We supply orthopaedic workshops from a catalogue, and their clients keep asking for a hand that works without batteries. We need a body-powered prosthetic hand, adult right, with its soft inner hand, to wear under a cosmetic glove.

1. A pull on the harness cable opens the hand. Slack closes it.
2. It fills a glove of size 7 3/4, about 195 mm round the knuckles, and stands no more than 185 mm from wrist face to fingertips.
3. It opens at least 75 mm without the glove.
4. The shoulder gives 50 mm of cable. We want no more than 80 N at 50 mm of opening and 120 N at full opening, without the glove.
5. It pinches a 10 mm object with at least 10 N, and carries 1 kg in that pinch.
6. Closed, it stays shut without effort under a 50 N bag on the fingers or a 100 N knock on a working fingertip. A rail pressed into the thumb web with 150 N must not open it.
7. It survives a 280 N pull on the cable.
8. Mass is 330 g without the glove.
9. The wrist unit has a 1/2-20 UNF socket, 15 mm deep, in a flat face 47 mm across. The harness takes 1/16 inch rope with an MS20664C2 ball, leaving at the palm side of the wrist.
10. Nothing inside may cut the soft skin, and sweat must do no harm. A prosthetist sets the grip, gloved or bare, and services the hand with hand tools.
11. We expect 1,500 a year at a middle price. We are a small precision metal shop. Tool money must be kept for pieces that can't be made without it, and one fitter builds each hand.

## Design

**What the loads ask of the hand**

Heights are from the wrist face. The finger pivot is at 77 mm and the thumb pivot at 63 mm.

- Knock: the shut fingertip's centre stands 52.7 mm above its pivot, so 100 N across the hand asks 100 × 52.7 = 5.3 N m. On the thumb's tip, 58 mm above its pivot, it asks 5.8 N m.
- Bag: 50 N on the hooked finger acts 45 mm out, or 2.2 N m.
- Pinch: a force between the tips has levers of 78 mm at the fingers and 62 mm at the thumb. With the two coupled, 12 N of pinch needs 12 × 140 = 1.7 N m.

**Three digits that work, two that follow**

1. Thumb, index and middle finger move; ring and little finger are passive. Driving all four would add two levers, some 20 g, and more skin to bend.
2. Each working finger is one bent lever without middle joints. A jointed finger needs more pins and links inside a skin about 19 mm wide.
3. Fingers and thumb each turn 39°. A 34.5 mm link between two 14 mm arms crosses the line between the pivots, so they turn opposite ways at about 1:1. The tip centres end 108 mm apart. Up to 12 mm of tip and skin on each side leaves about 84 mm.

**Turning a long, weak pull into a grip**

4. A cable tied straight to the fingers would need a 55 mm arm to use 37 mm of travel in 39°, and the palm has no room for it. On the 14 mm arm it would move 9.5 mm, and the springs alone would ask 1.52 J / 9.5 mm = 160 N. So the cable pulls a separate 31.5 mm lever through 74°. A short link turns a crank, and a 65 mm rod tilts the fingers. Travel is 37 mm, and the springs' mean share falls to 41 N.
5. Two nested compression springs close the hand: 2.2 mm wire at 19 mm outside diameter, and 1.5 mm wire at 13.4 mm. Together they give 9.1 N/mm, or 89 N shut and 188 N open. One spring of 2.4 mm wire in the same room would run at about 700 MPa, where the pair reaches 625 MPa. They are wound in opposite hands so that they can't tangle.

**Staying shut without strong springs**

6. Holding even the 5.3 N m knock by springs alone needs about three times this pair. Their mean share of the cable force would be near 125 N, over the limit before the skin is bent. Instead the crank runs 4° past dead centre, where the rod's hook lands on the crankshaft's spacer. The rod's line then passes 0.6 mm beyond the crank's centre, so a load on the fingertips presses the crank into its stop. The cable still frees it.
7. Locked, 100 N between the tips puts 100 × 140 / 13.4 = 1,040 N in the rod. Its hook is 11.4 mm deep and 3.04 mm thick under the spacer. A straight bar of that section would see about 190 MPa; the tight inner curve raises this to an estimated 340 MPa. The rod is therefore 42CrMo4, bought tempered, with a yield of about 750 MPa.
8. An 8 mm post on the spring side plate stands over the cable lever's path, so that a rail in the web bears on the post. At 150 N and 8.8 mm from the plate its pilot sees about 125 MPa, even without help from its shoulder.

**A frame that comes apart at the wrist**

9. Two 2.66 mm side plates of 7075-T6 stand 24 mm apart, with the works in layers 0.25 mm clear of each other. Dowels set the plates on the base's lugs and screws hold them. The plates' feet stand 0.3 mm off the deck, so that only the dowels set their height.
10. The base is 6061-T6, and the stud is a separate piece of 303 stainless steel. A solid steel disc of the base's 49.6 × 8.5 mm would weigh 130 g, against 44 g in aluminium.
11. The finger levers run in flanged polymer bushes on an 8 mm axle. The links and the rod turn on 4 mm pins of 420 stainless steel in PTFE-lined bushes.
12. The thumb's journal is 0.6 mm off its axle. Turning the axle moves the tip about 0.6 × (64 + 14) / 14 = 3.3 mm either way, which sets the squeeze for a bare or gloved hand.
13. The cable runs over a 19 mm radius in an acetal sleeve. At full opening it turns 28°, so 280 N presses on the sleeve with 134 N. A keel pinned in the base takes that load.

**One skin for grip, stretch and seal**

14. The shell is one piece of TPE at 55 to 65 Shore A. Two bonded halves would put a seam through skin that flexes at every grip. A harder grade would take pinch from the springs and add to the pull. The wall is 2.5 mm on the digits and about 2 mm at knuckles and web.
15. The cuff is moulded 0.3 mm a side under the base's rim, and a ribbed PA6 ring clamps it.
16. Ring and little finger are filled with flexible foam round soft wire, so that they keep the curve they are bent to.

**Making 1,500 a year**

- Moulded: shell, ring, cable sleeve and tip caps, the only pieces with their own moulds.
- Laser cut and reamed: plates, finger levers, cable lever, links, rod, crank and spring arm. Flat outlines need no dies. The finger levers are tumbled so that no edge cuts the skin.
- Turned: stud, axles, pins, posts, spacers, the cable lever's bronze bush and both halves of the springs' strut. Base, crankshaft and spring post are also milled.
- Milled: the thumb lever, which steps sideways.
- Bent: finger wires and the bow that keeps the skin off the springs.
- Coiled: both springs.
- Bought: bushes, dowels, clips, screws, a washer, foam, and the cable with its fittings swaged on.

**Building and servicing**

1. Screw the stud to the base and pin the cable sleeve.
2. Lay the thumb side plate flat and stack the works on it, one rigid piece at a time. Close the frame with the second plate.
3. Feed the cable through its sleeve, then dowel and screw the frame to the base. Fit spring arm, strut and springs, then the bow.
4. Set the thumb's axle and clamp it.
5. Hang the shell tips down and pour the foam round the wires. Pull the shell over the works, lead the cable out through the shell's slot, and press on the ring.

For service, ring and shell come off first. One screw frees the bow, and two clips free the strut.

**Check against the brief**

1. Pull opens, slack closes: met, with 89 N of spring force left when shut.
2. Glove and length: 156 mm half open and about 167 mm fully open, against 185 mm, met; girth at the knuckles to be measured on the model against 195 mm, and fit in the glove to be tested.
3. Opening: met, about 84 mm, or 81 mm with the thumb set inward, against 75 mm.
4. Cable: 37 mm of travel out of 50 mm, met. Force is estimated at 66 to 71 N at 50 mm and 80 to 105 N fully open; to be tested, since the skin's hardness decides it.
5. Pinch: estimated at 11 to 13 N, to be tested. At 11 N on two faces, 1 kg needs a friction coefficient of 0.45, still to be measured on skin and glove.
6. Staying shut: to be tested. The lock acts only near full closure; a thicker object is held by the springs alone. The guard suits bars of about 12 to 32 mm. For other rails it must change, or the buyer must agree to this range.
7. 280 N pull: to be tested. At full opening the cable lever lands on the crank's hub, which spares the links.
8. Mass: missed, at an estimated 361 g. The second spring and the steel rod are part of the price of grip and lock. Before release, stud, steel shafts and shell must lose 31 g between them, or the buyer must agree to a heavier hand. The model doesn't have this saving yet.
9. Wrist and harness: met, with a 13 mm stud for the 15 mm socket, a 47 mm foot for the 47 mm face, and the specified ball.
10. Skin, sweat and service: grip setting, 3.3 mm either way, and hand-tool access met, with the shell off; wear, sweat and gloved squeeze to be tested. The cable slot stays open under the glove, and the springs are bare steel: they need a coating or stainless wire.
11. Price: not costed; pieces, moulds and fitting time have to be added up.

The weakest spot is the closing stop, which has no buffer. If the cable breaks at full opening, the rod may see an estimated 710 MPa, close to yield, so the stop needs a buffer or the hook more depth, neither of which is in the model yet, and first samples need a snap test. The springs' fatigue margin is also slim, at about 1.2, and must be reworked for a life agreed with the buyer.

design.py (build123d, millimetres) builds the pieces and their assembly, and ends with product, the parts list, where each made piece names the folder of its shop programs. Its other words: bodies: what moves as one, the first standing still; joins: how the copies of a body hold; joints: a tree, each at 0 in the pose drawn; stops: copies that meet at the end of a range; loops: pins that close a linkage; couples: gears, screws, belts and cables; springs: their two ends; cables: drawn only; order: each copy with the way it comes from, and how far; show: about six seconds of the product at work; stands: false if it is held, hung or bolted down; mounted: what a wall, door or bench holds; slack: loose by nature, but captive; part_of: the larger machine; in_place: wound, tied or threaded where it sits; limbs: a latch, tab or flap that bends as part of its piece; yearly: how many are made in a year; spec: the ratings, loads, sizes and flows of such a product; tools: tool points with their payload; tolerances: datums, sizes and fits that matter, by piece. Part 1 of 2:

FILE: design.py
"""Body-powered prosthetic hand, right, size 7 3/4, in its soft inner hand.

One cable opens thumb, index and middle finger. Two nested springs close them, and a crank that runs just past
dead centre locks the closed hand. X runs across the knuckles to the little finger, Y from the back to
the palm, Z along the stud to the fingertips. Heights are measured from the wrist face.
"""
import math
from functools import cache

from build123d import *


# ---- Inner hand
# The wall is full on the digits, which grip, and thin round the knuckles and the thumb's web, which flex.
WALL, PALM_WALLS, BALL_WALLS = 2.5, (2.3, 2.2, 2, 2, 2), (2, 2, 2.2)  # one for each loop below
CROTCH_FLOOR = 5.5  # the wall below the notch between two fingers
# Sections of a digit, root to tip: x, width, then y and z of its back, y and z of its pad.
INDEX_ROWS = [(-22, 18.5, -17, 99, 7, 97), (-21.5, 19.5, -14, 108, 9, 104.5), (-21.5, 21, -11, 117.5, 10.5, 112),
              (-21.5, 21, -9, 124, 11.5, 115.5), (-21.5, 21, -4, 130, 13.5, 118), (-21.5, 20, 4, 138, 19, 125.5),
              (-21, 19, 10.5, 143, 21, 130), (-20, 19, 19, 148, 29, 135.5), (-19.5, 17.5, 28, 153.5, 36.5, 142),
              (-19.5, 10, 33, 155, 37, 149)]
MIDDLE_ROWS = [(-1.5, 18.5, -23.5, 101, 0.5, 98.5), (-1, 18.5, -20.5, 110, 0, 106), (-0.5, 19, -15.5, 121.5, 4.5, 117),
               (-0.5, 19.5, -11.5, 129.5, 9, 122.5), (-0.5, 19.5, -6, 135, 13, 126), (-0.5, 18.5, 3.5, 142.5, 17.5, 130),
               (0, 18, 11, 146.5, 22, 132.5), (0, 18.5, 19.5, 151, 30, 136), (0, 17, 28.5, 155.5, 36.5, 142),
               (0, 9.5, 34, 156, 37.5, 149.5)]
RING_ROWS = [(18.5, 17.5, -20.5, 99, 1.5, 97.5), (19, 18, -18, 107.5, -2, 102.5), (19.5, 18, -15, 118, 1.5, 113),
             (19.5, 18.5, -12.5, 125.5, 3.5, 118.5), (20, 19, -8, 131, 6, 123), (19.5, 18, 0, 139.5, 10.5, 129),
             (19, 18, 7.5, 145.5, 17, 134), (18, 17.5, 15.5, 151, 24.5, 139), (18, 15, 24, 155, 31, 145),
             (18, 8, 28.5, 155.5, 31.5, 150.5)]
LITTLE_ROWS = [(37.5, 16.5, -13, 91, 4, 91), (38, 15, -12, 95, 3, 93), (37.5, 15, -11, 102, 3.5, 100),
               (37.5, 16, -11, 107.5, 5, 104), (37.5, 17, -8.5, 113, 6.5, 107.5), (37, 16.5, -3, 121, 9.5, 113.5),
               (36.5, 16, 3, 130, 13.5, 121), (36, 15.5, 9.5, 136.5, 19.5, 127.5), (35, 13.5, 16.5, 142, 24.5, 134),
               (35, 8.5, 20.5, 143, 24.5, 139)]
THUMB_ROWS = [(-14, 23, 66, 73.5, 48.5, 89), (-12.5, 22, 75.5, 88.5, 55, 98), (-11, 22, 82, 101, 59, 107),
              (-10, 21.5, 84, 109.5, 63.5, 113.5), (-10, 19.5, 87.5, 116.5, 69.5, 120), (-10, 10, 88.5, 122.5, 78.5, 124)]
# Loops of x, y, z round the palm, wrist to knuckles
PALM_ROWS = [
    [(-29, -7, 29), (-27, -13, 29), (-25, -17, 30), (-21, -21, 30), (-14, -25, 31), (-6, -27, 31), (3, -28, 31),
     (11, -27, 30), (16, -25, 30), (21, -22, 30), (26, -17, 30), (29, -11, 30), (31, -4, 29), (32, 3, 30),
     (31, 11, 30), (27, 17, 31), (20, 22, 32), (12, 28, 34), (4, 33, 34), (-3, 33, 32), (-7, 32, 29),
     (-9, 30, 25), (-16, 27, 25), (-23, 21, 27), (-28, 13, 28), (-30, 3, 29)],
    [(-31, -11, 42), (-28, -17, 42), (-24, -21, 43), (-18, -24, 42), (-9, -27, 43), (-2, -28, 44), (6, -28, 44),
     (15, -26, 43), (22, -23, 42), (27, -19, 41), (31, -15, 42), (33, -10, 42), (33, -3, 42), (33, 4, 42),
     (32, 11, 42), (27, 17, 43), (20, 22, 45), (13, 27, 45), (8, 32, 43), (4, 35, 41), (0, 36, 39),
     (-7, 33, 31), (-17, 31, 32), (-28, 25, 38), (-32, 12, 39), (-33, 0, 41)],
    [(-33, -14, 57), (-27, -21, 57), (-22, -24, 56), (-16, -26, 56), (-6, -28, 57), (1, -29, 57), (8, -28, 57),
     (17, -26, 56), (26, -23, 54), (32, -19, 54), (35, -15, 54), (37, -10, 55), (37, -4, 54), (36, 3, 54),
     (33, 9, 54), (28, 14, 56), (23, 18, 57), (18, 22, 57), (16, 27, 56), (13, 31, 55), (11, 35, 55),
     (-9, 32, 55), (-21, 32, 54), (-33, 22, 52), (-34, 9, 52), (-35, -3, 55)],
    [(-32, -19, 73), (-25, -26, 73), (-17, -27, 71), (-12, -27, 69), (-3, -31, 70), (4, -29, 70), (10, -28, 70),
     (18, -27, 69), (28, -23, 67), (34, -19, 67), (38, -15, 67), (41, -10, 67), (41, -4, 67), (39, 2, 68),
     (35, 7, 68), (31, 10, 69), (26, 13, 70), (22, 16, 71), (20, 20, 72), (17, 24, 72), (14, 29, 73),
     (-6, 34, 71), (-18, 32, 68), (-30, 17, 65), (-31, 6, 66), (-36, -6, 70)],
    [(-29, -17, 87), (-22, -24, 87), (-15, -23, 85), (-11, -25, 84), (-2, -32, 85), (5, -29, 84), (10, -26, 84),
     (18, -28, 84), (27, -23, 82), (35, -21, 81), (40, -17, 80), (45, -11, 79), (46, -4, 79), (43, 3, 80),
     (38, 7, 82), (33, 9, 85), (28, 10, 84), (22, 11, 84), (15, 12, 86), (11, 12, 87), (6, 15, 86),
     (-5, 13, 91), (-15, 13, 89), (-22, 10, 81), (-31, 2, 82), (-35, -6, 85)]]
BALL_ROWS = [
    [(-25, 28, 76), (-16, 26, 83), (-5, 25, 84), (5, 28, 80), (12, 36, 71), (10, 40, 57),
     (1, 38, 44), (-6, 36, 37), (-17, 38, 40), (-24, 38, 44), (-30, 39, 52), (-31, 34, 64)],
    [(-27, 41, 75), (-19, 36, 81), (-8, 35, 84), (1, 37, 79), (7, 43, 72), (6, 46, 62),
     (-2, 45, 52), (-12, 46, 47), (-21, 48, 48), (-26, 49, 52), (-28, 50, 58), (-29, 47, 66)],
    [(-25, 46, 80), (-19, 43, 84), (-11, 42, 85), (-4, 45, 83), (0, 49, 77), (1, 53, 70),
     (-3, 57, 63), (-12, 60, 59), (-20, 59, 58), (-24, 58, 63), (-26, 56, 68), (-27, 51, 74)]]
THUMB_WINDOW = (5, 8, 20, 23)  # loops and points of the palm between which the thumb grows
CUFF_D, CUFF_H = 57, 10.5
WRIST_ROWS = [(52.5, CUFF_H - 1), (55.5, CUFF_H), (57.5, CUFF_H + 1), (CUFF_D, 18)]  # diameter, height; the skin rolls in above the ring
WRIST_ROOM_ROWS = [(49.5, CUFF_H - 2), (50.5, CUFF_H), (52, CUFF_H + 2), (52.5, 18)]
LIP_D, LIP_H, LIP_R = 56.4, 3, 0.9
RING_WALL, RING_H, RING_EDGE, RING_DRAFT = 1.3, 7.2, 0.4, 1
RIBS = [(4.5, 0.7), (7.2, 0.5)]  # height and depth of the ring's two ribs
RIB_FOOT, RIB_CREST, RIB_BITE, ROOT_R = 1.6, 0.8, 0.3, 0.8
EXIT_AT, EXIT_LEAN, EXIT_W, EXIT_L = Vector(25.3, 13), 10, 8.6, 21  # the cable leaves by a slot that leans with the palm: y, z of its foot
GUIDE_AT, GUIDE_R, GUIDE_GROOVE_R = Vector(10.5, 11), 19, 1.1  # y, z of the curve that the cable runs over
SLEEVE_NECK, SLEEVE_FLANGE, SLEEVE_WALL, SLEEVE_RIM = 3.5, 2.4, 1.2, 1.5
SLEEVE_ROOT_R, SLEEVE_EDGE_R, SLEEVE_DRAFT = 0.4, 0.8, 1
KEEL_T, KEEL_Y, KEEL_TOP, KEEL_PIN = 3.5, (15, 23.8), 23, Vector(20.3, 13)  # the sleeve stands on a keel, pinned in a fork of the base
FINGER_ROOT_H, THUMB_ROOT_Y = 86, 38  # beyond these the digits bend with their levers
# Hairpins of soft wire in ring and little finger, their ends turned away from the wall: x, then the bends as y, z, radius.
FINGER_WIRE_D = 2
RING_WIRE = (18.5, [(-10.5, 94, 0), (-14, 97, -3), (2, 117.5, -12), (20.5, 118.5, -25), (23, 147, -2.5), (25, 112, 26.5), (-7.5, 109, -3), (-10.5, 106, 0)])
LITTLE_WIRE = (36.5, [(-3, 87.5, 0), (-5.5, 90, -2.5), (6, 104.5, -12.5), (27.5, 112, -26), (14, 131.5, -2.5), (23, 101.5, 23), (-3.5, 100.5, -2.5), (-4.5, 97, 0)])
RING_FILL_H, LITTLE_FILL_H, FOAM_DENSITY = 97, 91, 0.25  # each is filled with foam from its tip to its crotch; g/cm3

# ---- Fits and small parts
RUN, SLIP, PLAY, END_PLAY, LEAD = 0.02, 0.1, 0.25, 0.2, 0.3  # off a running shaft (f7), round a loose piece, between layers, at a shaft's end, lead-in
PRESS, LIGHT_PRESS = 0.03, 0.015  # on a bush and on steel in steel; on a pin in aluminium, and on what must come off again
PLATE_T, LINK_T, LEVER_T = 2.66, 3.04, 4.76
AXLE_D, SMALL_AXLE_D, PILOT_D, PILOT_L, COLLAR_D, COLLAR_T = 8, 6, 5, 2.4, 10, 1.5
BUSH_WALL, BUSH_L, BUSH_RIM, BUSH_FLANGE_T, LINK_BUSH_D, LINK_BUSH_L = 1, 4, {8: 15, 6: 12}, 1, 5.5, 3  # ISO 3547, with the flange for each bore
PIN_D, PIN_HEAD_D, PIN_HEAD_T, PIN_SINK_D, PIN_SUNK, PIN_TIP = 4, 5.2, 0.2, 5.8, 0.1, 1  # a link pin, whose countersunk head lies PIN_SUNK under the face
HUB_R, SMALL_HUB_R, EYE_R, LINK_EYE_R = 7.5, 6.5, 4.5, 4.75  # metal round a flanged bush, an axle, a pin, a link's bush
CRANK_SPACER_D, KNUCKLE_SPACER_D, STAY_D = 8, 6, 5.5
AXLE_WAIST_D, AXLE_WAIST_L = 6, 14  # the finger axle between its bushes
LEVER_AXLE_D, LEVER_PILOT_D, LONG_BUSH_D, LONG_BUSH_COLLAR_D = 5, 3.5, 7, 9
CLIP_GROOVE_D, CLIP_D, CLIP_T, CLIP_PLAY, GROOVE_PLAY = 3.2, 7, 0.6, 0.15, 0.05  # DIN 6799
KNUCKLE_CLIP_PLAY = 0.6  # this clip stands behind both finger levers, whose sheet varies in thickness
DOWEL_D, DOWEL_L, DOWEL_GRIP, DOWEL_PLAY = 3, 8, 0.01, 0.03  # ISO 2338 m6; the base is reamed DOWEL_GRIP under size, the plates DOWEL_PLAY over
DOWEL_POSITION = 0.04  # the zone in which each dowel hole of base and side plates lies
SCREW_D, SCREW_PITCH, SCREW_CLEAR, SLOT_W, SLOT_DEPTH = 3, 0.5, 3.2, 0.8, 0.9  # M3
PAN_D, PAN_H, PAN_L = 8, 1.8, 6  # DIN 921
SUNK_D, SUNK_L, SINK_D, KEY_W, KEY_DEPTH = 6.72, 8, 6.8, 2, 1.1  # ISO 10642 and its countersink
TAP_DEPTH, TAP_RUN_OUT = 7, 1.5  # a blind hole is drilled TAP_RUN_OUT beyond its thread
ARM_THREAD, ARM_PITCH, ARM_SCREW_L, ARM_TAP_DEPTH, BUTTON_D, BUTTON_H, BUTTON_KEY = 4, 0.7, 12, 12.5, 7.6, 2.2, 2.5  # ISO 7380 M4
WASHER_BORE, WASHER_D, WASHER_T = 4.3, 9, 0.8  # ISO 7089

# ---- Base and stud
STUD_D, STUD_PITCH, STUD_L = 12.7, 1.27, 13  # 1/2-20 UNF for the wrist unit
STUD_BORE, STUD_RELIEF_D, STUD_RELIEF_L = 7, 11, 2.5
FLANGE_D, FLANGE_T, FLANGE_PLAY, FLANGE_PCD, FLANGE_HOLE_D = 30, 3, 0.06, 21, 7  # a hole between each two screws lightens it
BASE_D, BASE_H, BASE_EDGE = 49.6, 8.5, 0.5
FOOT_D, FOOT_H, FLANK_H = 47, 5.5, 0.7  # the step under the rim, which takes the cuff's bead
CUFF_GRIP, BEAD_LOW, CUFF_MOUTH_D = 0.3, 3.3, 50  # the cuff is moulded CUFF_GRIP a side smaller than the base
LUG_T, LUG_H, LUG_END, FOOT_Z = 5.4, 16.5, 3.2, 13.4  # a lug ends LUG_END beyond its dowels; all its holes lie at FOOT_Z
THUMB_FOOT, SPRING_FOOT = ((-6, 6), (0,)), ((-17, 10.5), (-4.5, 4.5))  # the y of each side plate's dowels, and of its screws
FOOT_GAP = 0.3  # the plates' cut edges stand clear of the deck, so that only the dowels set their height
FORK_T, FORK_W = 2.6, 5.8
POCKET_R, POCKET_DEPTH = 3.5, 4
POCKET_CORNERS = [[(12, 13.5), (12, -14), (17.5, -6)], [(-7.5, -16.5), (-7.5, -7.5), (-12, -7.5), (-13, -13)], [(-13, 13), (-12, 7.5), (-7.5, 7.5), (-7.5, 12)]]
DECK_POCKETS = [[(x, y, POCKET_R) for x, y in corners] for corners in POCKET_CORNERS]
BOW_D, BOW_BEND_R, BOW_AT, BOW_SOCKET = 3, 6, Vector(20.5, 5.5), 5  # the bow stands in a hole in the deck, at this x, y
BOW_KNEE, BOW_SHIN, BOW_ANKLE_H = (-6.5, 44), (26.5, 0, 29.5), 15  # its bends: y, z beside the springs; x, y, z beside the strut's foot; z above the deck
BOW_FLAT_L, BOW_FLAT_W, BOW_FLAT_T, BOW_RUN_OUT, BOW_HOLE_AT = 11, 5.9, 1.2, 3.6, 3.5  # its upper end is pressed flat

# ---- Linkage. Points are y, z; angles run from the palm side toward the fingertips.
FINGER_PIVOT, THUMB_AXLE, CRANK_PIVOT, LEVER_PIVOT = Vector(-11, 77), Vector(32.5, 63.5), Vector(-1, 25), Vector(-9.5, 49)
ECCENTRIC, ECCENTRIC_SET, TOMMY_D = 0.6, 215, 2.5  # the thumb's journal stands off its axle, here in mid setting
KNUCKLE_ARM, KNUCKLE_ANGLE, FULL_OPEN = 14, 30, 21  # the fingers open FULL_OPEN degrees further than drawn
THUMB_ARM, THUMB_LINK_L, ROD_L, CRANK_LINK_L, LINK_WAIST, LINK_WAIST_R = 14, 34.5, 65, 14, 3, 6
CRANK_THROW, CRANK_ARM, CRANK_SPREAD, OVER_CENTRE = 10, 10.5, -162, 4
LEVER_ARM, LEVER_L, LEVER_SPREAD, LEVER_WAIST = 13, 31.5, 56, (19, 24.5, -20)
LEVER_HOLES = [(Vector(12, -2.5), 10.5), (Vector(23, -1.8), 8)]  # centre and diameter of the holes that lighten it
HEEL_R, HEEL_WAY = 20, 94  # the hollow of the lever that lands on the crank's hub, and where on the hub
GUARD_AT, GUARD_D, GUARD_L, GUARD_END_R, GUARD_BOSS_R = Vector(23.6, 72.5), 8, 11.5, 2, 5  # just beyond the sweep of the lever's tip
CREST_R, NOTCH_R = 5, 4.5  # the spring side plate round the shut lever's tip, and round the knuckle pin's clip
SPRING_ARM, SPRING_SPREAD = 8.5, 94
SQUARE, SQUARE_KEY, ARM_SQUARE_L = 6.2, 3.3, LEVER_T - END_PLAY  # one corner of each square is cut off, SQUARE_KEY from the axis
ROD_HOOK, ROD_HOLLOW_R = (10.5, -7, 9), 5  # round the crank's spacer
ROD_SHOULDER, ROD_THROAT, ROD_NECK = (28, 4.3, 5), (33.5, 5.2, 20), (58, 3.5, 6)  # where each edge of the hook, and the head, run into the tapered shank: place, half width, radius
PLATE_SWEEPS, PLATE_BACKS = [(35, 33, -24), (15, 89, -20)], [(-40.5, 23, -30), (-34.5, 33, -20)]  # palm side and top; the back of each plate
PLATE_WINDOW = [(3.5, 42, 4), (19, 60.5, 3), (-6.5, 63, 3.5)]
# Centre lines of the digit levers: y, z, half depth. Each finger ends in a bulb, which holds its cap.
INDEX_LINE = [(-3.5, 101, 3.7), (-0.3, 119.5, 3.7), (16.5, 137, 2.5), (28, 144.5, 3.1)]
MIDDLE_LINE = [(-9, 101, 3.7), (-4.8, 123.5, 3.7), (16.5, 138.5, 2.5), (29, 145.5, 3.1)]
THUMB_LINE = [(45.5, 71.5, 5), (60, 86.5, 4.5), (68, 100, 5), (74.5, 111, 7)]  # root, elbow, and heel and tip of the pad
CROOK_R, NECK_R, NECK_L, STAY_AT = 10, 2, 3.2, Vector(-7, 89.5)
THUMB_SHANK_T, THUMB_PAD_T, THUMB_PAD_R, THUMB_PAD_HOLE_D, THUMB_LEAN = 4, 12.6, 4, 7, 50
CAP_D, CAP_L, CAP_OFFSET, CAP_GRIP, CAP_DRAFT = 11, 9, 1.3, 0.5, 1
# Two closing springs, one inside the other: outside diameter, wire, active coils, free length.
OUTER_COIL, INNER_COIL = (19, 2.2, 8, 47.5), (13.4, 1.5, 11, 44.5)
STRUT_EYE_D, STRUT_TAIL, FOOT_SEAT, HEAD_SEAT = 8, 4, 12, 6  # each half of the strut, measured from its eye; the foot's seat clears the spring arm
STRUT_SEAT_T, STRUT_STEP_D, STRUT_STEP_H = 1.5, 14.2, 1.5  # the step centres the outer spring and seats the inner
STRUT_GUIDE_D, STRUT_BORE, STRUT_L, STRUT_PILOT_L, STRUT_BORE_L = 9.5, 6, 21.5, 1.5, 23.5
POST_D, POST_SHOULDER_D, POST_BODY_D, POST_FLATS, POST_NOSE = 5, 7, 8, 7, 8
POST_TAP_DEPTH, NOSE_TAP_DEPTH = 6.3, 5.6
POST_THREAD, POST_PITCH, POST_THREAD_L, POST_RELIEF_D, POST_RELIEF_L = 4, 0.7, 5.5, 3.1, 1.1  # M4 on the finger axle
CABLE_D, SWAGE_D, SWAGE_L = 2, 3.2, 6  # 1/16 inch 7 x 19 rope in a nylon jacket
BALL_D, BALL_SHANK_D, BALL_SHANK_L = 4.83, 2.84, 4  # MS20664C2
EYE_D, EYE_BORE, EYE_T, EYE_L = 8.4, 4.2, 2.5, 12
CABLE_BEND_R, CABLE_TAIL = 8, 28

# ---- Layers across the hand: the x of each piece's face on the thumb side.
FRAME_X, FRAME_GAP, THUMB_X, SPRING_X = -9.5, 24, -10, 16  # the middle of frame, thumb pad and spring
INNER_X0, INNER_X1 = FRAME_X - FRAME_GAP / 2, FRAME_X + FRAME_GAP / 2
OUTER_X0, OUTER_X1 = INNER_X0 - PLATE_T, INNER_X1 + PLATE_T
INDEX_X = INNER_X0 + BUSH_FLANGE_T + PLAY
MIDDLE_X = INNER_X1 - BUSH_FLANGE_T - PLAY - LEVER_T
THUMB_LINK_X = INDEX_X + LEVER_T + PLAY
ROD_X = THUMB_LINK_X + LINK_T + PLAY
CRANK_X = ROD_X + LINK_T + PLAY  # and the cable lever
CRANK_LINK_X = CRANK_X + LEVER_T + PLAY  # and the cable's eye
CABLE_X = CRANK_LINK_X + LINK_T / 2
THUMB_HUB_X1 = THUMB_X - THUMB_SHANK_T / 2
ARM_X = INNER_X1 - BUSH_FLANGE_T + BUSH_L + END_PLAY + PLAY
STRUT_X0, STRUT_X1 = SPRING_X - STRUT_EYE_D / 2 - CLIP_PLAY, SPRING_X + STRUT_EYE_D / 2 + CLIP_PLAY
POST_END_X = STRUT_X1 + CLIP_T + POST_NOSE
CRANK_SPACER_L = CRANK_X - INNER_X0 - BUSH_FLANGE_T - END_PLAY
KNUCKLE_SPACER_L = MIDDLE_X - CRANK_X - PLAY
STAY_L = MIDDLE_X - INDEX_X - LEVER_T
WRAP_R = GUIDE_R + CABLE_D / 2
PIN_GROOVE_Z = LEVER_T + PLAY + LINK_T + CLIP_PLAY
KNUCKLE_CLIP_X = MIDDLE_X + LEVER_T + KNUCKLE_CLIP_PLAY
BOW_X = POST_END_X + BOW_FLAT_T - BOW_D / 2

UP = (Align.CENTER, Align.CENTER, Align.MIN)
DOWN = (Align.CENTER, Align.CENTER, Align.MAX)


# ---- Plane geometry
def polar(radius, angle):
    return Vector(radius * math.cos(math.radians(angle)), radius * math.sin(math.radians(angle)))


def heading(way):
    return math.degrees(math.atan2(way.Y, way.X))


def meet(a, reach_a, b, reach_b, side=1):
    """Where two links from a and b meet, on the left (1) or the right (-1) of the way from a to b."""
    span = (b - a).length
    return a + polar(reach_a, heading(b - a) + side * math.degrees(math.acos((span**2 + reach_a**2 - reach_b**2) / (2 * span * reach_a))))


def disc(centre, radius):
    return (centre.X, centre.Y, radius)


def crook(before, corner, after, half):
    """The hollow inside a bar that bends to the right at corner."""
    a, b, c = (Vector(*p[:2]) for p in (before, corner, after))
    first, second = heading(b - a), heading(c - b)
    return disc(b + polar((half + CROOK_R) / math.cos(math.radians(first - second) / 2), (first + second) / 2 - 90), -CROOK_R)


def tangents(discs, closed=True):
    """The straight runs round a row of discs (x, y, radius), each as start, end and heading. A negative radius turns to the right."""
    runs = []
    for (x0, y0, r0), (x1, y1, r1) in zip(discs, discs[1:] + discs[:closed]):
        span = Vector(x1 - x0, y1 - y0)
        way = heading(span) - math.degrees(math.asin((r1 - r0) / span.length))
        runs.append((Vector(x0, y0) + polar(r0, way - 90), Vector(x1, y1) + polar(r1, way - 90), way))
    return runs


def belt(discs, closed=True):
    """Those runs, and the arcs between them."""
    runs, edges = tangents(discs, closed), []
    for (start, end, way), after in zip(runs, runs[1:] + runs[:closed] + [None]):
        edges.append(Edge.make_line(start, end))
        if after:
            edges.append(Edge.make_tangent_arc(end, polar(1, way), after[0]))
    return Wire(edges)


THUMB_PIVOT = THUMB_AXLE + polar(ECCENTRIC, ECCENTRIC_SET)


def pose(crank):
    """Every pin of the linkage, and the angle of every link, with the crank's throw at that angle."""
    throw, arm = CRANK_PIVOT + polar(CRANK_THROW, crank), CRANK_PIVOT + polar(CRANK_ARM, crank + CRANK_SPREAD)
    foot = CRANK_PIVOT + polar(SPRING_ARM, crank + SPRING_SPREAD)
    knuckle = meet(FINGER_PIVOT, KNUCKLE_ARM, throw, ROD_L)
    tail = meet(THUMB_PIVOT, THUMB_ARM, knuckle, THUMB_LINK_L)
    middle = meet(LEVER_PIVOT, LEVER_ARM, arm, CRANK_LINK_L)
    lever = heading(middle - LEVER_PIVOT) + LEVER_SPREAD
    eye = LEVER_PIVOT + polar(LEVER_L, lever)
    (_, meets, cable), = tangents([disc(eye, 0), disc(GUIDE_AT, -WRAP_R)], closed=False)
    inside = (meets - eye).length + WRAP_R * math.radians(cable + 90)
    return dict(throw=throw, arm=arm, knuckle=knuckle, tail=tail, middle=middle, eye=eye, foot=foot, meets=meets,
                crank=crank, lever=lever, fingers=heading(knuckle - FINGER_PIVOT), thumb=heading(tail - THUMB_PIVOT) % 360, rod=heading(knuckle - throw),
                thumb_link=heading(tail - knuckle), crank_link=heading(arm - middle), strut=heading(FINGER_PIVOT - foot), cable=cable,
                strut_l=(FINGER_PIVOT - foot).length, pull=-inside)


def crank_for(fingers):
    return heading(meet(CRANK_PIVOT, CRANK_THROW, FINGER_PIVOT + polar(KNUCKLE_ARM, fingers), ROD_L, side=-1) - CRANK_PIVOT)


DEAD_CENTRE = heading(CRANK_PIVOT - meet(FINGER_PIVOT, KNUCKLE_ARM, CRANK_PIVOT, ROD_L - CRANK_THROW))
SHUT, DRAWN, OPEN = pose(DEAD_CENTRE - OVER_CENTRE), pose(crank_for(KNUCKLE_ANGLE)), pose(crank_for(KNUCKLE_ANGLE + FULL_OPEN))
PULL_RATE = (OPEN["pull"] - SHUT["pull"]) / (OPEN["lever"] - SHUT["lever"])  # mm of cable for a degree of the lever
SPRING_L = DRAWN["strut_l"] - FOOT_SEAT - HEAD_SEAT
INNER_SPRING_L = SPRING_L - 2 * STRUT_STEP_H


# ---- The sculpted skin: loops of points, joined by quads, that a smooth surface follows
def oval(row, count):
    """The loop round one section of a digit."""
    x, width, y0, z0, y1, z1 = row
    full = 1.5 / (2 + math.cos(math.tau / count))
    ways = [polar(full, 225 + 360 * k / count) for k in range(count)]
    return [Vector(x + width * w.X, (y0 + y1) / 2 + (y1 - y0) * w.Y, (z0 + z1) / 2 + (z1 - z0) * w.Y) for w in ways]


def wrist_loops(rows):
    count = len(PALM_ROWS[0])
    return [[polar(1.5 * d / (2 + math.cos(math.tau / count)), 180 + 360 * k / count) + Vector(0, 0, z) for k in range(count)] for d, z in rows]


def mean(points):
    points = list(points)
    return sum(points, Vector()) / len(points)


def hand_net():
    """Wrist and palm; four fingers on top of it, with a web between each two; the thumb, which grows from a window in the palm.
    Gives the points, the quads, the wall at each point, and the points in the notches between the fingers."""
    points, quads, walls, notches = [], [], [], []

    def loop(row, wall=WALL):
        points.extend(map(Vector, row))
        walls.extend([wall] * len(row))
        return list(range(len(points) - len(row), len(points)))

    def band(a, b, window=()):
        quads.extend((a[k - 1], a[k], b[k], b[k - 1]) for k in range(len(a)) if k not in window)

    def digit(loops):
        for a, b in zip(loops, loops[1:]):
            band(a, b)
        before, last = (mean(points[i] for i in row) for row in loops[-2:])
        tip, = loop([last + (last - before).normalized()])
        quads.extend((b[k - 1], b[k], b[k + 1], tip) for k in range(0, len(b), 2))

    palm = [*map(loop, wrist_loops(WRIST_ROWS)), *map(loop, PALM_ROWS, PALM_WALLS)]
    fingers = [[loop(oval(row, 8)) for row in rows] for rows in (INDEX_ROWS, MIDDLE_ROWS, RING_ROWS, LITTLE_ROWS)]
    roots = [finger[0] for finger in fingers]
    palm.append([i for r in roots for i in r[:3]] + [roots[-1][3]] + [i for r in roots[::-1] for i in r[4:7]] + [roots[0][7]])
    low, high, left, right = THUMB_WINDOW
    for k, (a, b) in enumerate(zip(palm, palm[1:])):
        band(a, b, range(left + 1, right + 1) if low <= k < high else ())
    for a, b in zip(roots, roots[1:]):
        quads.extend([(a[2], b[0], b[7], a[3]), (a[3], b[7], b[6], a[4])])
        notches.append((a[3], b[7]))
    for finger in fingers:
        digit(finger)
    window = palm[high][right:left:-1] + [row[left] for row in palm[high:low:-1]] + palm[low][left:right] + [row[right] for row in palm[low:high]]
    digit([window, *map(loop, BALL_ROWS, BALL_WALLS), *(loop(oval((*row[:2], *row[4:], *row[2:4]), len(window))) for row in THUMB_ROWS)])
    return points, quads, walls, notches


def smoothed(points, quads):
    """The Bezier poles of the smooth surface: at each point of the net (with its normal), along each edge, and inside each corner."""
    corner = {(q[k], q[k - 3]): (q[k - 2], q[k - 1]) for q in quads for k in range(4)}
    at, normal, along, inside = {}, {}, {}, {}
    for a, first in {a: b for a, b in corner if a >= len(PALM_ROWS[0])}.items():
        fan = [first]
        while corner[a, fan[-1]][1] != first:
            fan.append(corner[a, fan[-1]][1])
        n = len(fan)
        near = [(points[a] * n + (points[b] + points[corner[a, b][1]]) * 2 + points[corner[a, b][0]]) / (n + 5) for b in fan]
        if n > 4:
            near = [mean(p * (1 + 2 * math.cos(math.tau * (i - j) / n)) for j, p in enumerate(near)) for i in range(n)]
        at[a], normal[a] = mean(near), mean(near[k - 1].cross(near[k]) for k in range(n)).normalized()
        for k, b in enumerate(fan):
            inside[a, b], along[a, b] = near[k], (near[k] + near[k - 1]) / 2
    return at, normal, along, inside


@cache
def hand_skin(inside=False):
    """The faces of the hand above the cuff, and their rim; or those of the room inside."""
    points, quads, walls, notches = hand_net()
    count = len(PALM_ROWS[0])
    if inside:
        at, normal, *_ = smoothed(points, quads)
        wrist = [p for row in wrist_loops(WRIST_ROOM_ROWS) for p in row]
        inward = {k: -normal[k] * walls[k] for k in at if k >= len(wrist)}
        inward.update({k: Vector(side * WALL, 0, -CROTCH_FLOOR) for notch in notches for k, side in zip(notch, (-1, 1))})
        points = wrist + [p + inward.get(k, Vector()) for k, p in enumerate(points)][len(wrist):]
        now = smoothed(points, quads)[0]
        for k in inward:
            points[k] += at[k] + inward[k] - now[k]
    at, _, e, m = smoothed(points, quads)
    faces = [Face.make_bezier_surface([[at[a], e[a, d], e[d, a], at[d]], [e[a, b], m[a, b], m[d, a], e[d, c]],
                                       [e[b, a], m[b, c], m[c, d], e[c, d]], [at[b], e[b, c], e[c, b], at[c]]]) for a, b, c, d in quads[count:]]
    return faces, Wire([Edge.make_bezier(at[a], e[a, b], e[b, a], at[b]) for a, b, _, _ in quads[count:2 * count]])


def ribbed(radius, less=0):
    """The two ribs on a face of that radius, from the top down."""
    return [point for z, depth in RIBS[::-1] for point in ((radius, z + RIB_FOOT / 2), (radius - depth + less, z + RIB_CREST / 2),
                                                           (radius - depth + less, z - RIB_CREST / 2), (radius, z - RIB_FOOT / 2))]


def cuff_seat(less=0):
    """The step from the foot of the base to its rim, from the bottom up."""
    return [(FOOT_D / 2 - less, FOOT_H), (BASE_D / 2 - less, FOOT_H + FLANK_H), (BASE_D / 2 - less, BASE_H - BASE_EDGE)]


def cuff_inside():
    """The cuff's inner line from the bottom up. The lip stands clear of the foot, so that it gives way as the ring goes over it."""
    return [(BASE_D / 2, 0), (BASE_D / 2, BEAD_LOW - 1), (FOOT_D / 2 - CUFF_GRIP, BEAD_LOW), *cuff_seat(CUFF_GRIP), (CUFF_MOUTH_D / 2, CUFF_H)]


def cuff_outside():
    """The cuff's outer line from the top down: the ring's recess with its two grooves, and the lip."""
    floor = CUFF_D / 2 - RING_WALL
    with BuildLine() as line:
        Polyline((floor, CUFF_H), *ribbed(floor, RIB_BITE), (floor, LIP_H))
        FilletPolyline((floor, LIP_H), (LIP_D / 2, LIP_H), (LIP_D / 2, 0), (floor, 0), radius=LIP_R)
    return line.line


def exit_plane(offset):
    """At the foot of the cable's slot, facing out of the palm, with x along the slot."""
    return Plane((CABLE_X, EXIT_AT.X, EXIT_AT.Y), x_dir=(0, *tuple(polar(1, 90 - EXIT_LEAN))[:2]), z_dir=(0, *tuple(polar(1, -EXIT_LEAN))[:2])).offset(offset)


def exit_slot(offset, grow=0):
    with BuildSketch(exit_plane(offset), mode=Mode.PRIVATE) as slot:
        with Locations((EXIT_L / 2, 0)):
            SlotOverall(EXIT_L + 2 * grow, EXIT_W + 2 * grow)
    return slot.sketch


@cache
def cable_way():
    """The passage through the sleeve, wide enough for the cable's ball. Its floor is a V groove round the guide's curve."""
    top, width = exit_slot(SLEEVE_NECK, -SLEEVE_WALL).bounding_box().max.Z, EXIT_W - 2 * SLEEVE_WALL
    outside = exit_slot(SLEEVE_NECK + SLEEVE_FLANGE, SLEEVE_RIM).bounding_box().max.Y + 1
    root = GUIDE_R - GUIDE_GROOVE_R * (math.sqrt(2) - 1)
    with BuildPart(mode=Mode.PRIVATE) as way:
        with BuildSketch(Plane((CABLE_X, outside, top / 2), x_dir=(0, 0, 1), z_dir=(0, -1, 0))):
            SlotOverall(top, width + 2 * LEAD)
        extrude(amount=outside - KEEL_PIN.X, taper=SLEEVE_DRAFT)
        with BuildSketch(Plane((CABLE_X, GUIDE_AT.X, GUIDE_AT.Y))) as guide:
            Polygon((-width, 0), (width, 0), (width, root + width), (0, root), (-width, root + width), align=None)
            fillet(guide.vertices().sort_by(Axis.X)[2], GUIDE_GROOVE_R)
        revolve(axis=Axis((0, GUIDE_AT.X, GUIDE_AT.Y), (1, 0, 0)), mode=Mode.SUBTRACT)
    return way.part


# ---- Soft pieces
def make_shell():
    """The inner hand."""
    (outside, outer_rim), (inside, inner_rim) = hand_skin(), hand_skin(inside=True)
    with BuildPart() as shell:
        with BuildSketch(Plane.XZ):
            with BuildLine():
                add(cuff_outside())
                floor = CUFF_D / 2 - RING_WALL
                Polyline((floor, 0), *cuff_inside(), (floor, CUFF_H))
            make_face()
        revolve(axis=Axis.Z)
        add(Solid(Shell(outside + inside + [Face(outer_rim, [inner_rim])])))
        extrude(exit_slot(-WALL), amount=3 * WALL, mode=Mode.SUBTRACT)
    return shell.part


def make_retaining_ring():
    """Its ribs press the cuff onto the base."""
    outer, inner, top = CUFF_D / 2, CUFF_D / 2 - RING_WALL, LIP_H + RING_H
    with BuildPart() as ring:
        with BuildSketch(Plane.XZ) as section:
            Polygon((inner, LIP_H), (outer - RING_H * math.tan(math.radians(RING_DRAFT)), LIP_H), (outer, top), (inner, top), *ribbed(inner), align=None)
            fillet([corner for corner in section.vertices() if corner.X > inner + RING_EDGE or corner.Y > top - RING_EDGE], RING_EDGE)
            fillet([corner for corner in section.vertices() if abs(corner.X - inner) < 1e-4 and LIP_H < corner.Y < top - 2 * RING_EDGE], ROOT_R)
        revolve(axis=Axis.Z)
    return ring.part


def make_cable_sleeve():
    """The cable's guide. Its keel takes the cable's side load to the base, and the shell's slot is buttoned under its flange."""
    (back, front), lean = KEEL_Y, math.tan(math.radians(EXIT_LEAN))
    neck = lambda z: (EXIT_AT.X + (z - EXIT_AT.Y) * lean + SLEEVE_NECK / 2, z)
    with BuildPart() as sleeve:
        extrude(exit_slot(0), amount=SLEEVE_NECK)
        extrude(exit_slot(SLEEVE_NECK, SLEEVE_RIM), amount=SLEEVE_FLANGE)
        facing = sleeve.faces().filter_by(exit_plane(0)).sort_by(Axis.Y)
        fillet(facing[1].inner_wires().edges(), SLEEVE_ROOT_R)
        fillet(sleeve.faces().filter_by(exit_plane(0)).sort_by(Axis.Y)[-1].edges(), SLEEVE_EDGE_R)
        with BuildSketch(Plane.YZ.offset(CABLE_X)):
            Polygon((back, BASE_H), (front, BASE_H), (front, EXIT_AT.Y - 1), neck(EXIT_AT.Y + 1), neck(KEEL_TOP), (front, KEEL_TOP), (back, KEEL_PIN.Y + 2), align=None)
            with Locations(KEEL_PIN):
                Circle((DOWEL_D + SLIP) / 2, mode=Mode.SUBTRACT)
        extrude(amount=KEEL_T / 2, both=True)
        add(cable_way(), mode=Mode.SUBTRACT)
    return sleeve.part


def make_tip_cap():
    """Fills the fingertip. Its socket lies off centre, since the levers stand closer than the fingers."""
    tenon, bulb = (2 * half - CAP_GRIP for _, _, half in INDEX_LINE[-2:])
    with BuildPart() as cap:
        with BuildSketch(Plane.XZ):
            with BuildLine():
                RadiusArc((CAP_D / 2, 0), (0, CAP_D / 2), -CAP_D / 2)
                Polyline((0, CAP_D / 2), (0, -CAP_L), (CAP_D / 2 + CAP_L * math.tan(math.radians(CAP_DRAFT)), -CAP_L), (CAP_D / 2, 0))
            make_face()
        revolve(axis=Axis.Z)
        with BuildSketch(Plane.YZ.offset(CAP_OFFSET)):
            Rectangle(tenon, CAP_L, align=(Align.CENTER, Align.MAX))
            Circle(bulb / 2)
        extrude(amount=(LEVER_T - CAP_GRIP) / 2, both=True, mode=Mode.SUBTRACT)
    return cap.part


# ---- Bent wires, fillings and springs
def bent_wire(bends, diameter):
    path = belt(bends, closed=False)
    with BuildPart() as wire:
        with BuildSketch(Plane(path @ 0, z_dir=path % 0)):
            Circle(diameter / 2)
        sweep(path=path)
    return wire.part


def make_ring_finger_wire():
    return bent_wire(RING_WIRE[1], FINGER_WIRE_D)


def make_little_finger_wire():
    return bent_wire(LITTLE_WIRE[1], FINGER_WIRE_D)


def filling(wire, level):
    """Poured round the wire, which is held by its long leg while the shell hangs tips down. It sets to the finger's curve, which keeps it in."""
    (x, bends), (faces, rim) = wire, hand_skin(inside=True)
    with BuildPart() as foam:
        add(Solid(Shell(faces + [Face(rim)])))
        split(bisect_by=Plane.XY.offset(level))
        add(foam.solids().sort_by_distance((x, *bends[0][:2]))[0], mode=Mode.REPLACE)
        add(Plane.YZ.offset(x) * bent_wire(bends, FINGER_WIRE_D), mode=Mode.SUBTRACT)
    return foam.part


@cache
def make_ring_finger_filling():
    return filling(RING_WIRE, RING_FILL_H)


@cache
def make_little_finger_filling():
    return filling(LITTLE_WIRE, LITTLE_FILL_H)


def bow_corners():
    """From the flat end on the spring post, down past the springs, to the socket in the base."""
    post, knee = Vector(BOW_X, FINGER_PIVOT.X, FINGER_PIVOT.Y), Vector(BOW_X, *BOW_KNEE)
    return [post + (post - knee).normalized() * BOW_HOLE_AT, knee, Vector(BOW_SHIN), BOW_AT + Vector(0, 0, BOW_ANKLE_H), BOW_AT + Vector(0, 0, BASE_H - BOW_SOCKET + 2 * PLAY)]


def make_bow():
    """Keeps the edge of the shell off the springs and the strut's foot. It lifts out when its one screw is undone."""
    end, knee, *rest = bow_corners()
    down = (knee - end).normalized()
    across = Plane(end, x_dir=(1, 0, 0), z_dir=down)
    with BuildPart() as bow:
        with BuildLine() as path:
            FilletPolyline(end + down * (BOW_FLAT_L + BOW_RUN_OUT), knee, *rest, radius=BOW_BEND_R)
        with BuildSketch(across.offset(BOW_FLAT_L + BOW_RUN_OUT)) as wire:
            Circle(BOW_D / 2)
        sweep(path=path.line)
        with BuildSketch(across.offset(BOW_FLAT_L)) as pad:
            with Locations(((BOW_D - BOW_FLAT_T) / 2, 0)):
                Rectangle(BOW_FLAT_T, BOW_FLAT_W)
        extrude(amount=-BOW_FLAT_L)
        loft([pad.sketch, wire.sketch])
        with Locations(Plane(end + down * BOW_HOLE_AT, z_dir=(1, 0, 0))):
            Hole(SCREW_CLEAR / 2, BOW_D)
    return bow.part


def coil(sizes, length):
    outside, wire, *_ = sizes
    return sleeve_of(outside - 2 * wire, outside, length)


def make_spring():
    """A compression spring with closed and ground ends, wound right hand."""
    return coil(OUTER_COIL, SPRING_L)


def make_inner_spring():
    """Wound left hand, so that the two can't tangle."""
    return coil(INNER_COIL, INNER_SPRING_L)


# ---- Base and stud
def circles(part, diameter):
    return part.edges().filter_by(GeomType.CIRCLE).filter_by(lambda edge: abs(2 * edge.radius - diameter) < 1e-4)


def flange_screws():
    return [polar(FLANGE_PCD / 2, angle) for angle in (60, 180, 300)]


def base_lugs():
    """Middle, size in x and size in y of the two lugs, and of the two cheeks of the sleeve's fork."""
    lugs = [(Vector(x, (low + high) / 2), LUG_T, high - low + 2 * LUG_END) for x, ((low, high), _) in ((INNER_X0 + LUG_T / 2, THUMB_FOOT), (INNER_X1 - LUG_T / 2, SPRING_FOOT))]
    return lugs + [(Vector(CABLE_X + side * (KEEL_T + SLIP + FORK_T) / 2, KEEL_PIN.X), FORK_T, FORK_W) for side in (-1, 1)]


def base_holes():
    """The holes across them: mouth, way along x, diameter, length."""
    fork, seat = KEEL_T + SLIP + 2 * FORK_T, DOWEL_D - DOWEL_GRIP
    holes = [(Vector(CABLE_X + fork / 2, KEEL_PIN.X, KEEL_PIN.Y), -1, seat, fork)]
    for x, way, (dowels, screws) in ((INNER_X0, 1, THUMB_FOOT), (INNER_X1, -1, SPRING_FOOT)):
        holes += [(Vector(x, y, FOOT_Z), way, seat if y in dowels else SCREW_D, LUG_T) for y in dowels + screws]
    return holes


def make_base():
    """A disc whose rim takes the cuff, with a lug for each side plate, a fork for the cable sleeve and a socket for the bow."""
    with BuildPart() as base:
        with BuildSketch(Plane.XZ):
            Polygon((0, 0), (FOOT_D / 2 - LEAD, 0), (FOOT_D / 2, LEAD), *cuff_seat(), (BASE_D / 2 - BASE_EDGE, BASE_H), (0, BASE_H), align=None)
        revolve(axis=Axis.Z)
        Cylinder(FLANGE_D / 2, FLANGE_T, align=UP, mode=Mode.SUBTRACT)
        chamfer(circles(base, FLANGE_D).sort_by(Axis.Z)[0], LEAD)
        with BuildSketch(Plane.XY.offset(BASE_H)):
            for middle, width, length in base_lugs():
                with Locations(middle):
                    Rectangle(width, length)
        extrude(amount=LUG_H - BASE_H)
        chamfer(base.edges().group_by(Axis.Z)[-1], LEAD)
        with BuildSketch(Plane.XY.offset(BASE_H)):
            add([Face(belt(pocket)) for pocket in DECK_POCKETS])
        extrude(amount=-POCKET_DEPTH, mode=Mode.SUBTRACT)
        for at, way, diameter, length in base_holes():
            with Locations(Plane(at, z_dir=(-way, 0, 0))):
                Cylinder(diameter / 2, length, align=DOWN, mode=Mode.SUBTRACT)
                Cone(diameter / 2, diameter / 2 + LEAD, LEAD, align=DOWN, mode=Mode.SUBTRACT)
        with Locations(Pos(0, 0, BASE_H)):
            with Locations(*flange_screws()):
                Cylinder(SCREW_D / 2, BASE_H, align=DOWN, mode=Mode.SUBTRACT)
            with Locations(BOW_AT):
                CounterSinkHole((BOW_D + SLIP) / 2, (BOW_D + SLIP) / 2 + LEAD, BOW_SOCKET, 90)
    return base.part

def make_stud():
    """1/2-20 UNF. Built with its flange's outer face on z = 0 and its thread upward."""
    with BuildPart() as stud:
        Cylinder((FLANGE_D - FLANGE_PLAY) / 2, FLANGE_T, align=DOWN)
        chamfer(stud.edges().filter_by(GeomType.CIRCLE), LEAD)
        Cylinder(STUD_RELIEF_D / 2, STUD_RELIEF_L, align=UP)
        with Locations((0, 0, STUD_RELIEF_L)):
            Cylinder(STUD_D / 2, STUD_L - STUD_RELIEF_L, align=UP)
        chamfer(circles(stud, STUD_D).sort_by(Axis.Z)[-1], (STUD_D - STUD_RELIEF_D) / 2)
        Hole(STUD_BORE / 2)
        with Locations(*flange_screws()):
            CounterSinkHole(SCREW_CLEAR / 2, SINK_D / 2, FLANGE_T + 1, 90)
        with Locations(*[-screw for screw in flange_screws()]):
            Hole(FLANGE_HOLE_D / 2, FLANGE_T)
    return stud.part


# ---- Flat pieces: an outline, and holes as (centre, diameter, the face that is countersunk, the countersink's diameter)
TOP, BOTTOM = 1, -1


def seat(centre, diameter, face):
    """A hole with a lead-in."""
    return (centre, diameter, face, diameter + 2 * LEAD)


def pin_seat(centre, face):
    return (centre, PIN_D, face, PIN_SINK_D)


def screw_seat(centre, face):
    return (centre, SCREW_CLEAR, face, SINK_D)


def mouth(centre, face, thickness):
    return Plane((*tuple(centre)[:2], thickness if face == TOP else 0), z_dir=(0, 0, face))


def keyed_square(flats):
    """Its corners. The one that is cut off lets each piece on in one position only."""
    half = flats / 2
    cut = (SQUARE_KEY + (flats - SQUARE) / 2) * math.sqrt(2) - half
    return [(half, cut), (cut, half), (-half, half), (-half, -half), (half, -half)]


def flat(outline, holes, thickness, square=False):
    with BuildPart() as part:
        with BuildSketch():
            add(Face(belt(outline)))
            if square:
                Polygon(*keyed_square(SQUARE), align=None, mode=Mode.SUBTRACT)
        extrude(amount=thickness)
        for centre, diameter, face, sink in holes:
            with Locations(mouth(centre, face, thickness)):
                CounterSinkHole(diameter / 2, sink / 2, thickness + 1, 90)
    return part.part


def bush_seat(centre, bore, face):
    return seat(centre, bore + 2 * BUSH_WALL, face)


def plate_holes(foot, inner, journal):
    """inner: the face toward the linkage; journal: the crankshaft's diameter in this plate."""
    dowels, screws = foot
    return [seat(FINGER_PIVOT, PILOT_D, inner), seat(THUMB_AXLE, PILOT_D, inner), seat(LEVER_PIVOT, LEVER_PILOT_D, inner), bush_seat(CRANK_PIVOT, journal, inner),
            *[seat(Vector(y, FOOT_Z), DOWEL_D + DOWEL_PLAY, -inner) for y in dowels], *[screw_seat(Vector(y, FOOT_Z), -inner) for y in screws]]


def plate_head(*top):
    """From the palm side, over the top, to the back."""
    return [PLATE_SWEEPS[0], disc(THUMB_AXLE, SMALL_HUB_R), *top, disc(FINGER_PIVOT, SMALL_HUB_R), disc(LEVER_PIVOT, SMALL_HUB_R)]


def thumb_plate_plan():
    """Its foot is narrow, since it stands at the rim of the base."""
    (back, front), rise = THUMB_FOOT[0], FOOT_Z - BASE_H - FOOT_GAP
    feet = [(back + rise - LUG_END, FOOT_Z, rise), (front - rise + LUG_END, FOOT_Z, rise)]
    return [*feet, *plate_head(PLATE_SWEEPS[1]), PLATE_BACKS[0]], plate_holes(THUMB_FOOT, TOP, SMALL_AXLE_D)


def spring_plate_plan():
    """Its crest stands above the tip of the shut cable lever, and carries the web guard."""
    feet = [(y, FOOT_Z, FOOT_Z - BASE_H - FOOT_GAP) for y in SPRING_FOOT[0]]
    crest = disc(GUARD_AT, GUARD_BOSS_R), disc(SHUT["eye"], CREST_R), disc(SHUT["knuckle"], -NOTCH_R)
    return [*feet, *plate_head(*crest), PLATE_BACKS[1]], [*plate_holes(SPRING_FOOT, BOTTOM, AXLE_D), seat(GUARD_AT, PILOT_D, BOTTOM)]


def side_plate(plan):
    with BuildPart() as plate:
        add(flat(*plan, PLATE_T))
        extrude(Face(belt(PLATE_WINDOW)), amount=PLATE_T, mode=Mode.SUBTRACT)
    return plate.part


def make_thumb_side_plate():
    return side_plate(thumb_plate_plan())


def make_spring_side_plate():
    return side_plate(spring_plate_plan())


def finger_plan(line, outer):
    """About the pivot: hub, knuckle pin, then up the pad side to the bulb, and down the back. The knuckle pin is pressed into the index, and slips into the middle finger."""
    root, knee, joint, tip = [(y - FINGER_PIVOT.X, z - FINGER_PIVOT.Y, half) for y, z, half in line]
    knuckle, way = polar(KNUCKLE_ARM, KNUCKLE_ANGLE), heading(Vector(*tip[:2]) - Vector(*joint[:2]))
    hollow = (root[0] + root[2] + CROOK_R, root[1], -CROOK_R)
    back = disc(Vector(*root[:2]) + polar(root[2] + CROOK_R, heading(Vector(*knee[:2])) + 90), -CROOK_R)
    pad_neck, back_neck = (disc(Vector(*tip[:2]) - polar(NECK_L, way) + polar(joint[2] + NECK_R, way + side), -NECK_R) for side in (-90, 90))
    return ([(0, 0, HUB_R), disc(knuckle, EYE_R), hollow, crook(root, knee, joint, knee[2]), crook(knee, joint, tip, joint[2]), pad_neck, tip, back_neck, joint, knee, back],
            [bush_seat(Vector(), AXLE_D, outer), pin_seat(knuckle, BOTTOM) if outer == BOTTOM else seat(knuckle, PIN_D, BOTTOM), screw_seat(STAY_AT - FINGER_PIVOT, outer)])


def make_index_lever():
    return flat(*finger_plan(INDEX_LINE, BOTTOM), LEVER_T)


def make_middle_lever():
    return flat(*finger_plan(MIDDLE_LINE, TOP), LEVER_T)


def lever_plan():
    middle, eye = polar(LEVER_ARM, -LEVER_SPREAD), Vector(LEVER_L, 0)
    heel = (CRANK_PIVOT - polar(HEEL_R - HUB_R, HEEL_WAY) - LEVER_PIVOT).rotate(Axis.Z, -OPEN["lever"])
    return ([(0, 0, SMALL_HUB_R), disc(middle, EYE_R), disc(heel, -HEEL_R), disc(eye, EYE_R), LEVER_WAIST],
            [seat(Vector(), LONG_BUSH_D, BOTTOM), pin_seat(middle, BOTTOM), pin_seat(eye, BOTTOM)])


def make_cable_lever():
    """At full opening it lands on the crank's hub, so that a harder pull spares the links."""
    with BuildPart() as lever:
        add(flat(*lever_plan(), LEVER_T))
        for centre, diameter in LEVER_HOLES:
            with Locations(centre):
                Hole(diameter / 2)
    return lever.part


def square_pilot(face):
    return (Vector(), SQUARE - 0.2, face, SQUARE + 2 * LEAD)


def crank_plan():
    throw, arm, hub = Vector(CRANK_THROW, 0), polar(CRANK_ARM, CRANK_SPREAD), (0, 0, HUB_R)
    return [disc(throw, EYE_R), hub, disc(arm, EYE_R), hub], [pin_seat(throw, TOP), pin_seat(arm, BOTTOM), square_pilot(TOP)]


def make_crank():
    return flat(*crank_plan(), LEVER_T, square=True)


def spring_arm_plan():
    foot = polar(SPRING_ARM, SPRING_SPREAD)
    return [(0, 0, SMALL_HUB_R), disc(foot, LINK_EYE_R)], [seat(foot, POST_D, TOP), square_pilot(BOTTOM)]


def make_spring_arm():
    """It sits with its whole thickness on a tight square. Screw and washer draw it against the crankshaft's shoulder."""
    return flat(*spring_arm_plan(), LEVER_T, square=True)


def link_plan(length):
    waist = [(length / 2, side * (LINK_WAIST + LINK_WAIST_R), -LINK_WAIST_R) for side in (-1, 1)]
    return [(0, 0, LINK_EYE_R), waist[0], (length, 0, LINK_EYE_R), waist[1]], [seat(Vector(x, 0), LINK_BUSH_D, TOP) for x in (0, length)]


def make_crank_link():
    return flat(*link_plan(CRANK_LINK_L), LINK_T)


def make_thumb_link():
    return flat(*link_plan(THUMB_LINK_L), LINK_T)


def rod_plan():
    (foot, _, head, _), holes = link_plan(ROD_L)
    spacer = (CRANK_PIVOT - SHUT["throw"]).rotate(Axis.Z, -SHUT["rod"])
    (shoulder, shoulder_half, shoulder_r), (throat, throat_half, throat_r), (neck, neck_half, neck_r) = ROD_SHOULDER, ROD_THROAT, ROD_NECK
    necks = [(neck, side * (neck_half + neck_r), -neck_r) for side in (-1, 1)]
    return [foot, ROD_HOOK, (throat, -throat_half - throat_r, -throat_r), necks[0], head, necks[1], (shoulder, shoulder_half - shoulder_r, shoulder_r),
            disc(spacer + Vector(0, ROD_HOLLOW_R - CRANK_SPACER_D / 2), -ROD_HOLLOW_R)], holes


def make_finger_rod():
    """Hooks round the crank's spacer, and comes to rest on it once its line of pull has crossed the crank's centre.
    Locked, it carries ten times the force between the tips. Its deep shank takes the crank's blow when the hand snaps shut."""
    return flat(*rod_plan(), LINK_T)


def along_thumb(point):
    """A point of the linkage, seen from the thumb's pivot with x along the thumb."""
    return (point - THUMB_PIVOT).rotate(Axis.Z, -THUMB_LEAN)


def thumb_plan():
    """Tail, root, shank and pad, each as outline, underside and top."""
    root, elbow, heel, tip = [disc(along_thumb(Vector(y, z)), half) for y, z, half in THUMB_LINE]
    hub, tail, middle = (0, 0, HUB_R), disc(along_thumb(DRAWN["tail"]), EYE_R), THUMB_X - INDEX_X
    return [([tail, hub], 0, LEVER_T), ([hub, root], 0, THUMB_HUB_X1 - INDEX_X),
            ([root, elbow, tip, crook(tip, elbow, root, elbow[2])], middle - THUMB_SHANK_T / 2, middle + THUMB_SHANK_T / 2),
            ([heel, tip], middle - THUMB_PAD_T / 2, middle + THUMB_PAD_T / 2)]


def thumb_pad_middle():
    return mean(along_thumb(Vector(y, z)) for y, z, _ in THUMB_LINE[-2:])


def make_thumb_lever():
    """Its tail lies beside the thumb link. From the root it steps over to the middle, so that its pad meets both fingertips."""
    tail, root, shank, pad = thumb_plan()
    with BuildPart() as thumb:
        for level in (pad, shank, root, tail):
            outline, low, high = level
            with BuildSketch(Plane.XY.offset(low)):
                add(Face(belt(outline)))
            extrude(amount=high - low)
            if level is pad:
                fillet(thumb.faces().filter_by(Axis.Z).edges(), THUMB_PAD_R)
        with Locations(*[mouth(Vector(), face, root[2]) for face in (TOP, BOTTOM)]):
            CounterSinkHole(AXLE_D / 2 + BUSH_WALL, AXLE_D / 2 + BUSH_WALL + LEAD, root[2], 90)
        with Locations(mouth(along_thumb(DRAWN["tail"]), BOTTOM, LEVER_T)):
            CounterSinkHole(PIN_D / 2, PIN_SINK_D / 2, LEVER_T + 1, 90)
        with Locations(thumb_pad_middle()):
            Hole(THUMB_PAD_HOLE_D / 2)
    return thumb.part


# ---- Turned pieces: steps along z as (diameter, up to z), grooves as (diameter, from z, width), tapped ends as (0 or -1, thread, pitch, depth)
def end_face(steps, end):
    return Plane((0, 0, steps[-1][1])) if end else Plane((0, 0, 0), z_dir=(0, 0, -1))


def turned(steps, grooves=(), tapped=()):
    with BuildPart() as part:
        for (diameter, top), (_, bottom) in zip(steps, [(0, 0), *steps]):
            with Locations((0, 0, bottom)):
                Cylinder(diameter / 2, top - bottom, align=UP)
        ends = part.edges().filter_by(GeomType.CIRCLE).group_by(Axis.Z)
        chamfer(ends[-1] + (ends[0] if steps[0][1] > LEAD else []), LEAD)
        for diameter, start, width in grooves:
            with BuildSketch(Plane.XZ):
                with Locations((diameter / 2, start)):
                    Rectangle(AXLE_D, width, align=Align.MIN)
            revolve(axis=Axis.Z, mode=Mode.SUBTRACT)
        for end, thread, pitch, depth in tapped:
            with Locations(end_face(steps, end)):
                Cylinder(thread / 2, depth, align=DOWN, mode=Mode.SUBTRACT)
                Cylinder((thread - pitch) / 2, depth + TAP_RUN_OUT, align=DOWN, mode=Mode.SUBTRACT)
    return part.part


def steps_from(origin, *steps):
    """Steps that are given by the x at which each ends."""
    return [(diameter, x - origin) for diameter, x in steps]


def clip_groove(z):
    return (CLIP_GROOVE_D, z, CLIP_T + GROOVE_PLAY)


AXLE_X, AXLE_X1, M3 = INNER_X0 - PILOT_L, INNER_X1 + PILOT_L, (SCREW_D, SCREW_PITCH, TAP_DEPTH)
THUMB_COLLAR_X = THUMB_HUB_X1 + BUSH_FLANGE_T + PLAY
LONG_BUSH_X = INNER_X0 + END_PLAY


def finger_axle_plan():
    return (steps_from(AXLE_X, (PILOT_D - RUN, INNER_X0), (AXLE_D - RUN, INNER_X1), (PILOT_D - RUN, AXLE_X1), (POST_THREAD, AXLE_X1 + POST_THREAD_L)),
            [(AXLE_WAIST_D, FRAME_X - AXLE_WAIST_L / 2 - AXLE_X, AXLE_WAIST_L), (POST_RELIEF_D, AXLE_X1 - AXLE_X, POST_RELIEF_L)], [(0, *M3)])


def make_finger_axle():
    """A pivot screw draws the thumb side plate onto one shoulder, and the spring post draws the spring side plate onto the other."""
    return turned(*finger_axle_plan())


def thumb_axle_plan():
    """Before its journal is turned."""
    return (steps_from(AXLE_X, (PILOT_D - RUN, INNER_X0), (COLLAR_D, THUMB_COLLAR_X + COLLAR_T), (AXLE_D, INNER_X1), (PILOT_D - RUN, AXLE_X1)), [], [(0, *M3), (-1, *M3)])


def tommy_hole():
    return Vector(0, 0, THUMB_COLLAR_X + COLLAR_T + TOMMY_D - AXLE_X)


def make_thumb_axle():
    """Turned by a tommy bar, with its screws slack, the eccentric journal moves the thumb's tip 3 mm either way.
    That sets the squeeze of the locked hand, bare or gloved. Both screws then clamp its shoulders."""
    with BuildPart() as axle:
        add(turned(*thumb_axle_plan()))
        with BuildSketch(Plane.XY.offset(PILOT_L)):
            Circle(COLLAR_D)
            with Locations((ECCENTRIC, 0)):
                Circle((AXLE_D - RUN) / 2, mode=Mode.SUBTRACT)
        extrude(amount=THUMB_COLLAR_X - INNER_X0, mode=Mode.SUBTRACT)
        with Locations(Plane(tommy_hole(), z_dir=(1, 0, 0))):
            Hole(TOMMY_D / 2)
    return axle.part


def lever_axle_plan():
    return steps_from(AXLE_X, (LEVER_PILOT_D + LIGHT_PRESS, INNER_X0), (LEVER_AXLE_D - RUN, INNER_X1), (LEVER_PILOT_D - RUN, AXLE_X1)), []


def make_lever_axle():
    return turned(*lever_axle_plan())


def long_bush_plan():
    return steps_from(LONG_BUSH_X, (LONG_BUSH_D, CRANK_X - COLLAR_T), (LONG_BUSH_COLLAR_D, CRANK_X), (LONG_BUSH_D + PRESS, CRANK_X + LEVER_T), (LONG_BUSH_D - SLIP, INNER_X1 - END_PLAY)), []


def make_long_bush():
    """The cable lever's hub: solid bronze, from plate to plate, with a collar that the lever is pressed against. It is reamed over size, since the press closes it."""
    with BuildPart() as bush:
        add(turned(*long_bush_plan()))
        Hole((LEVER_AXLE_D + PRESS) / 2)
    return bush.part


def crankshaft_plan():
    return (steps_from(OUTER_X0, (SMALL_AXLE_D - RUN, CRANK_X), (AXLE_D, CRANK_X + LEVER_T), (COLLAR_D, INNER_X1 - BUSH_FLANGE_T - END_PLAY), (AXLE_D - RUN, ARM_X + ARM_SQUARE_L)),
            [], [(-1, ARM_THREAD, ARM_PITCH, ARM_TAP_DEPTH)])
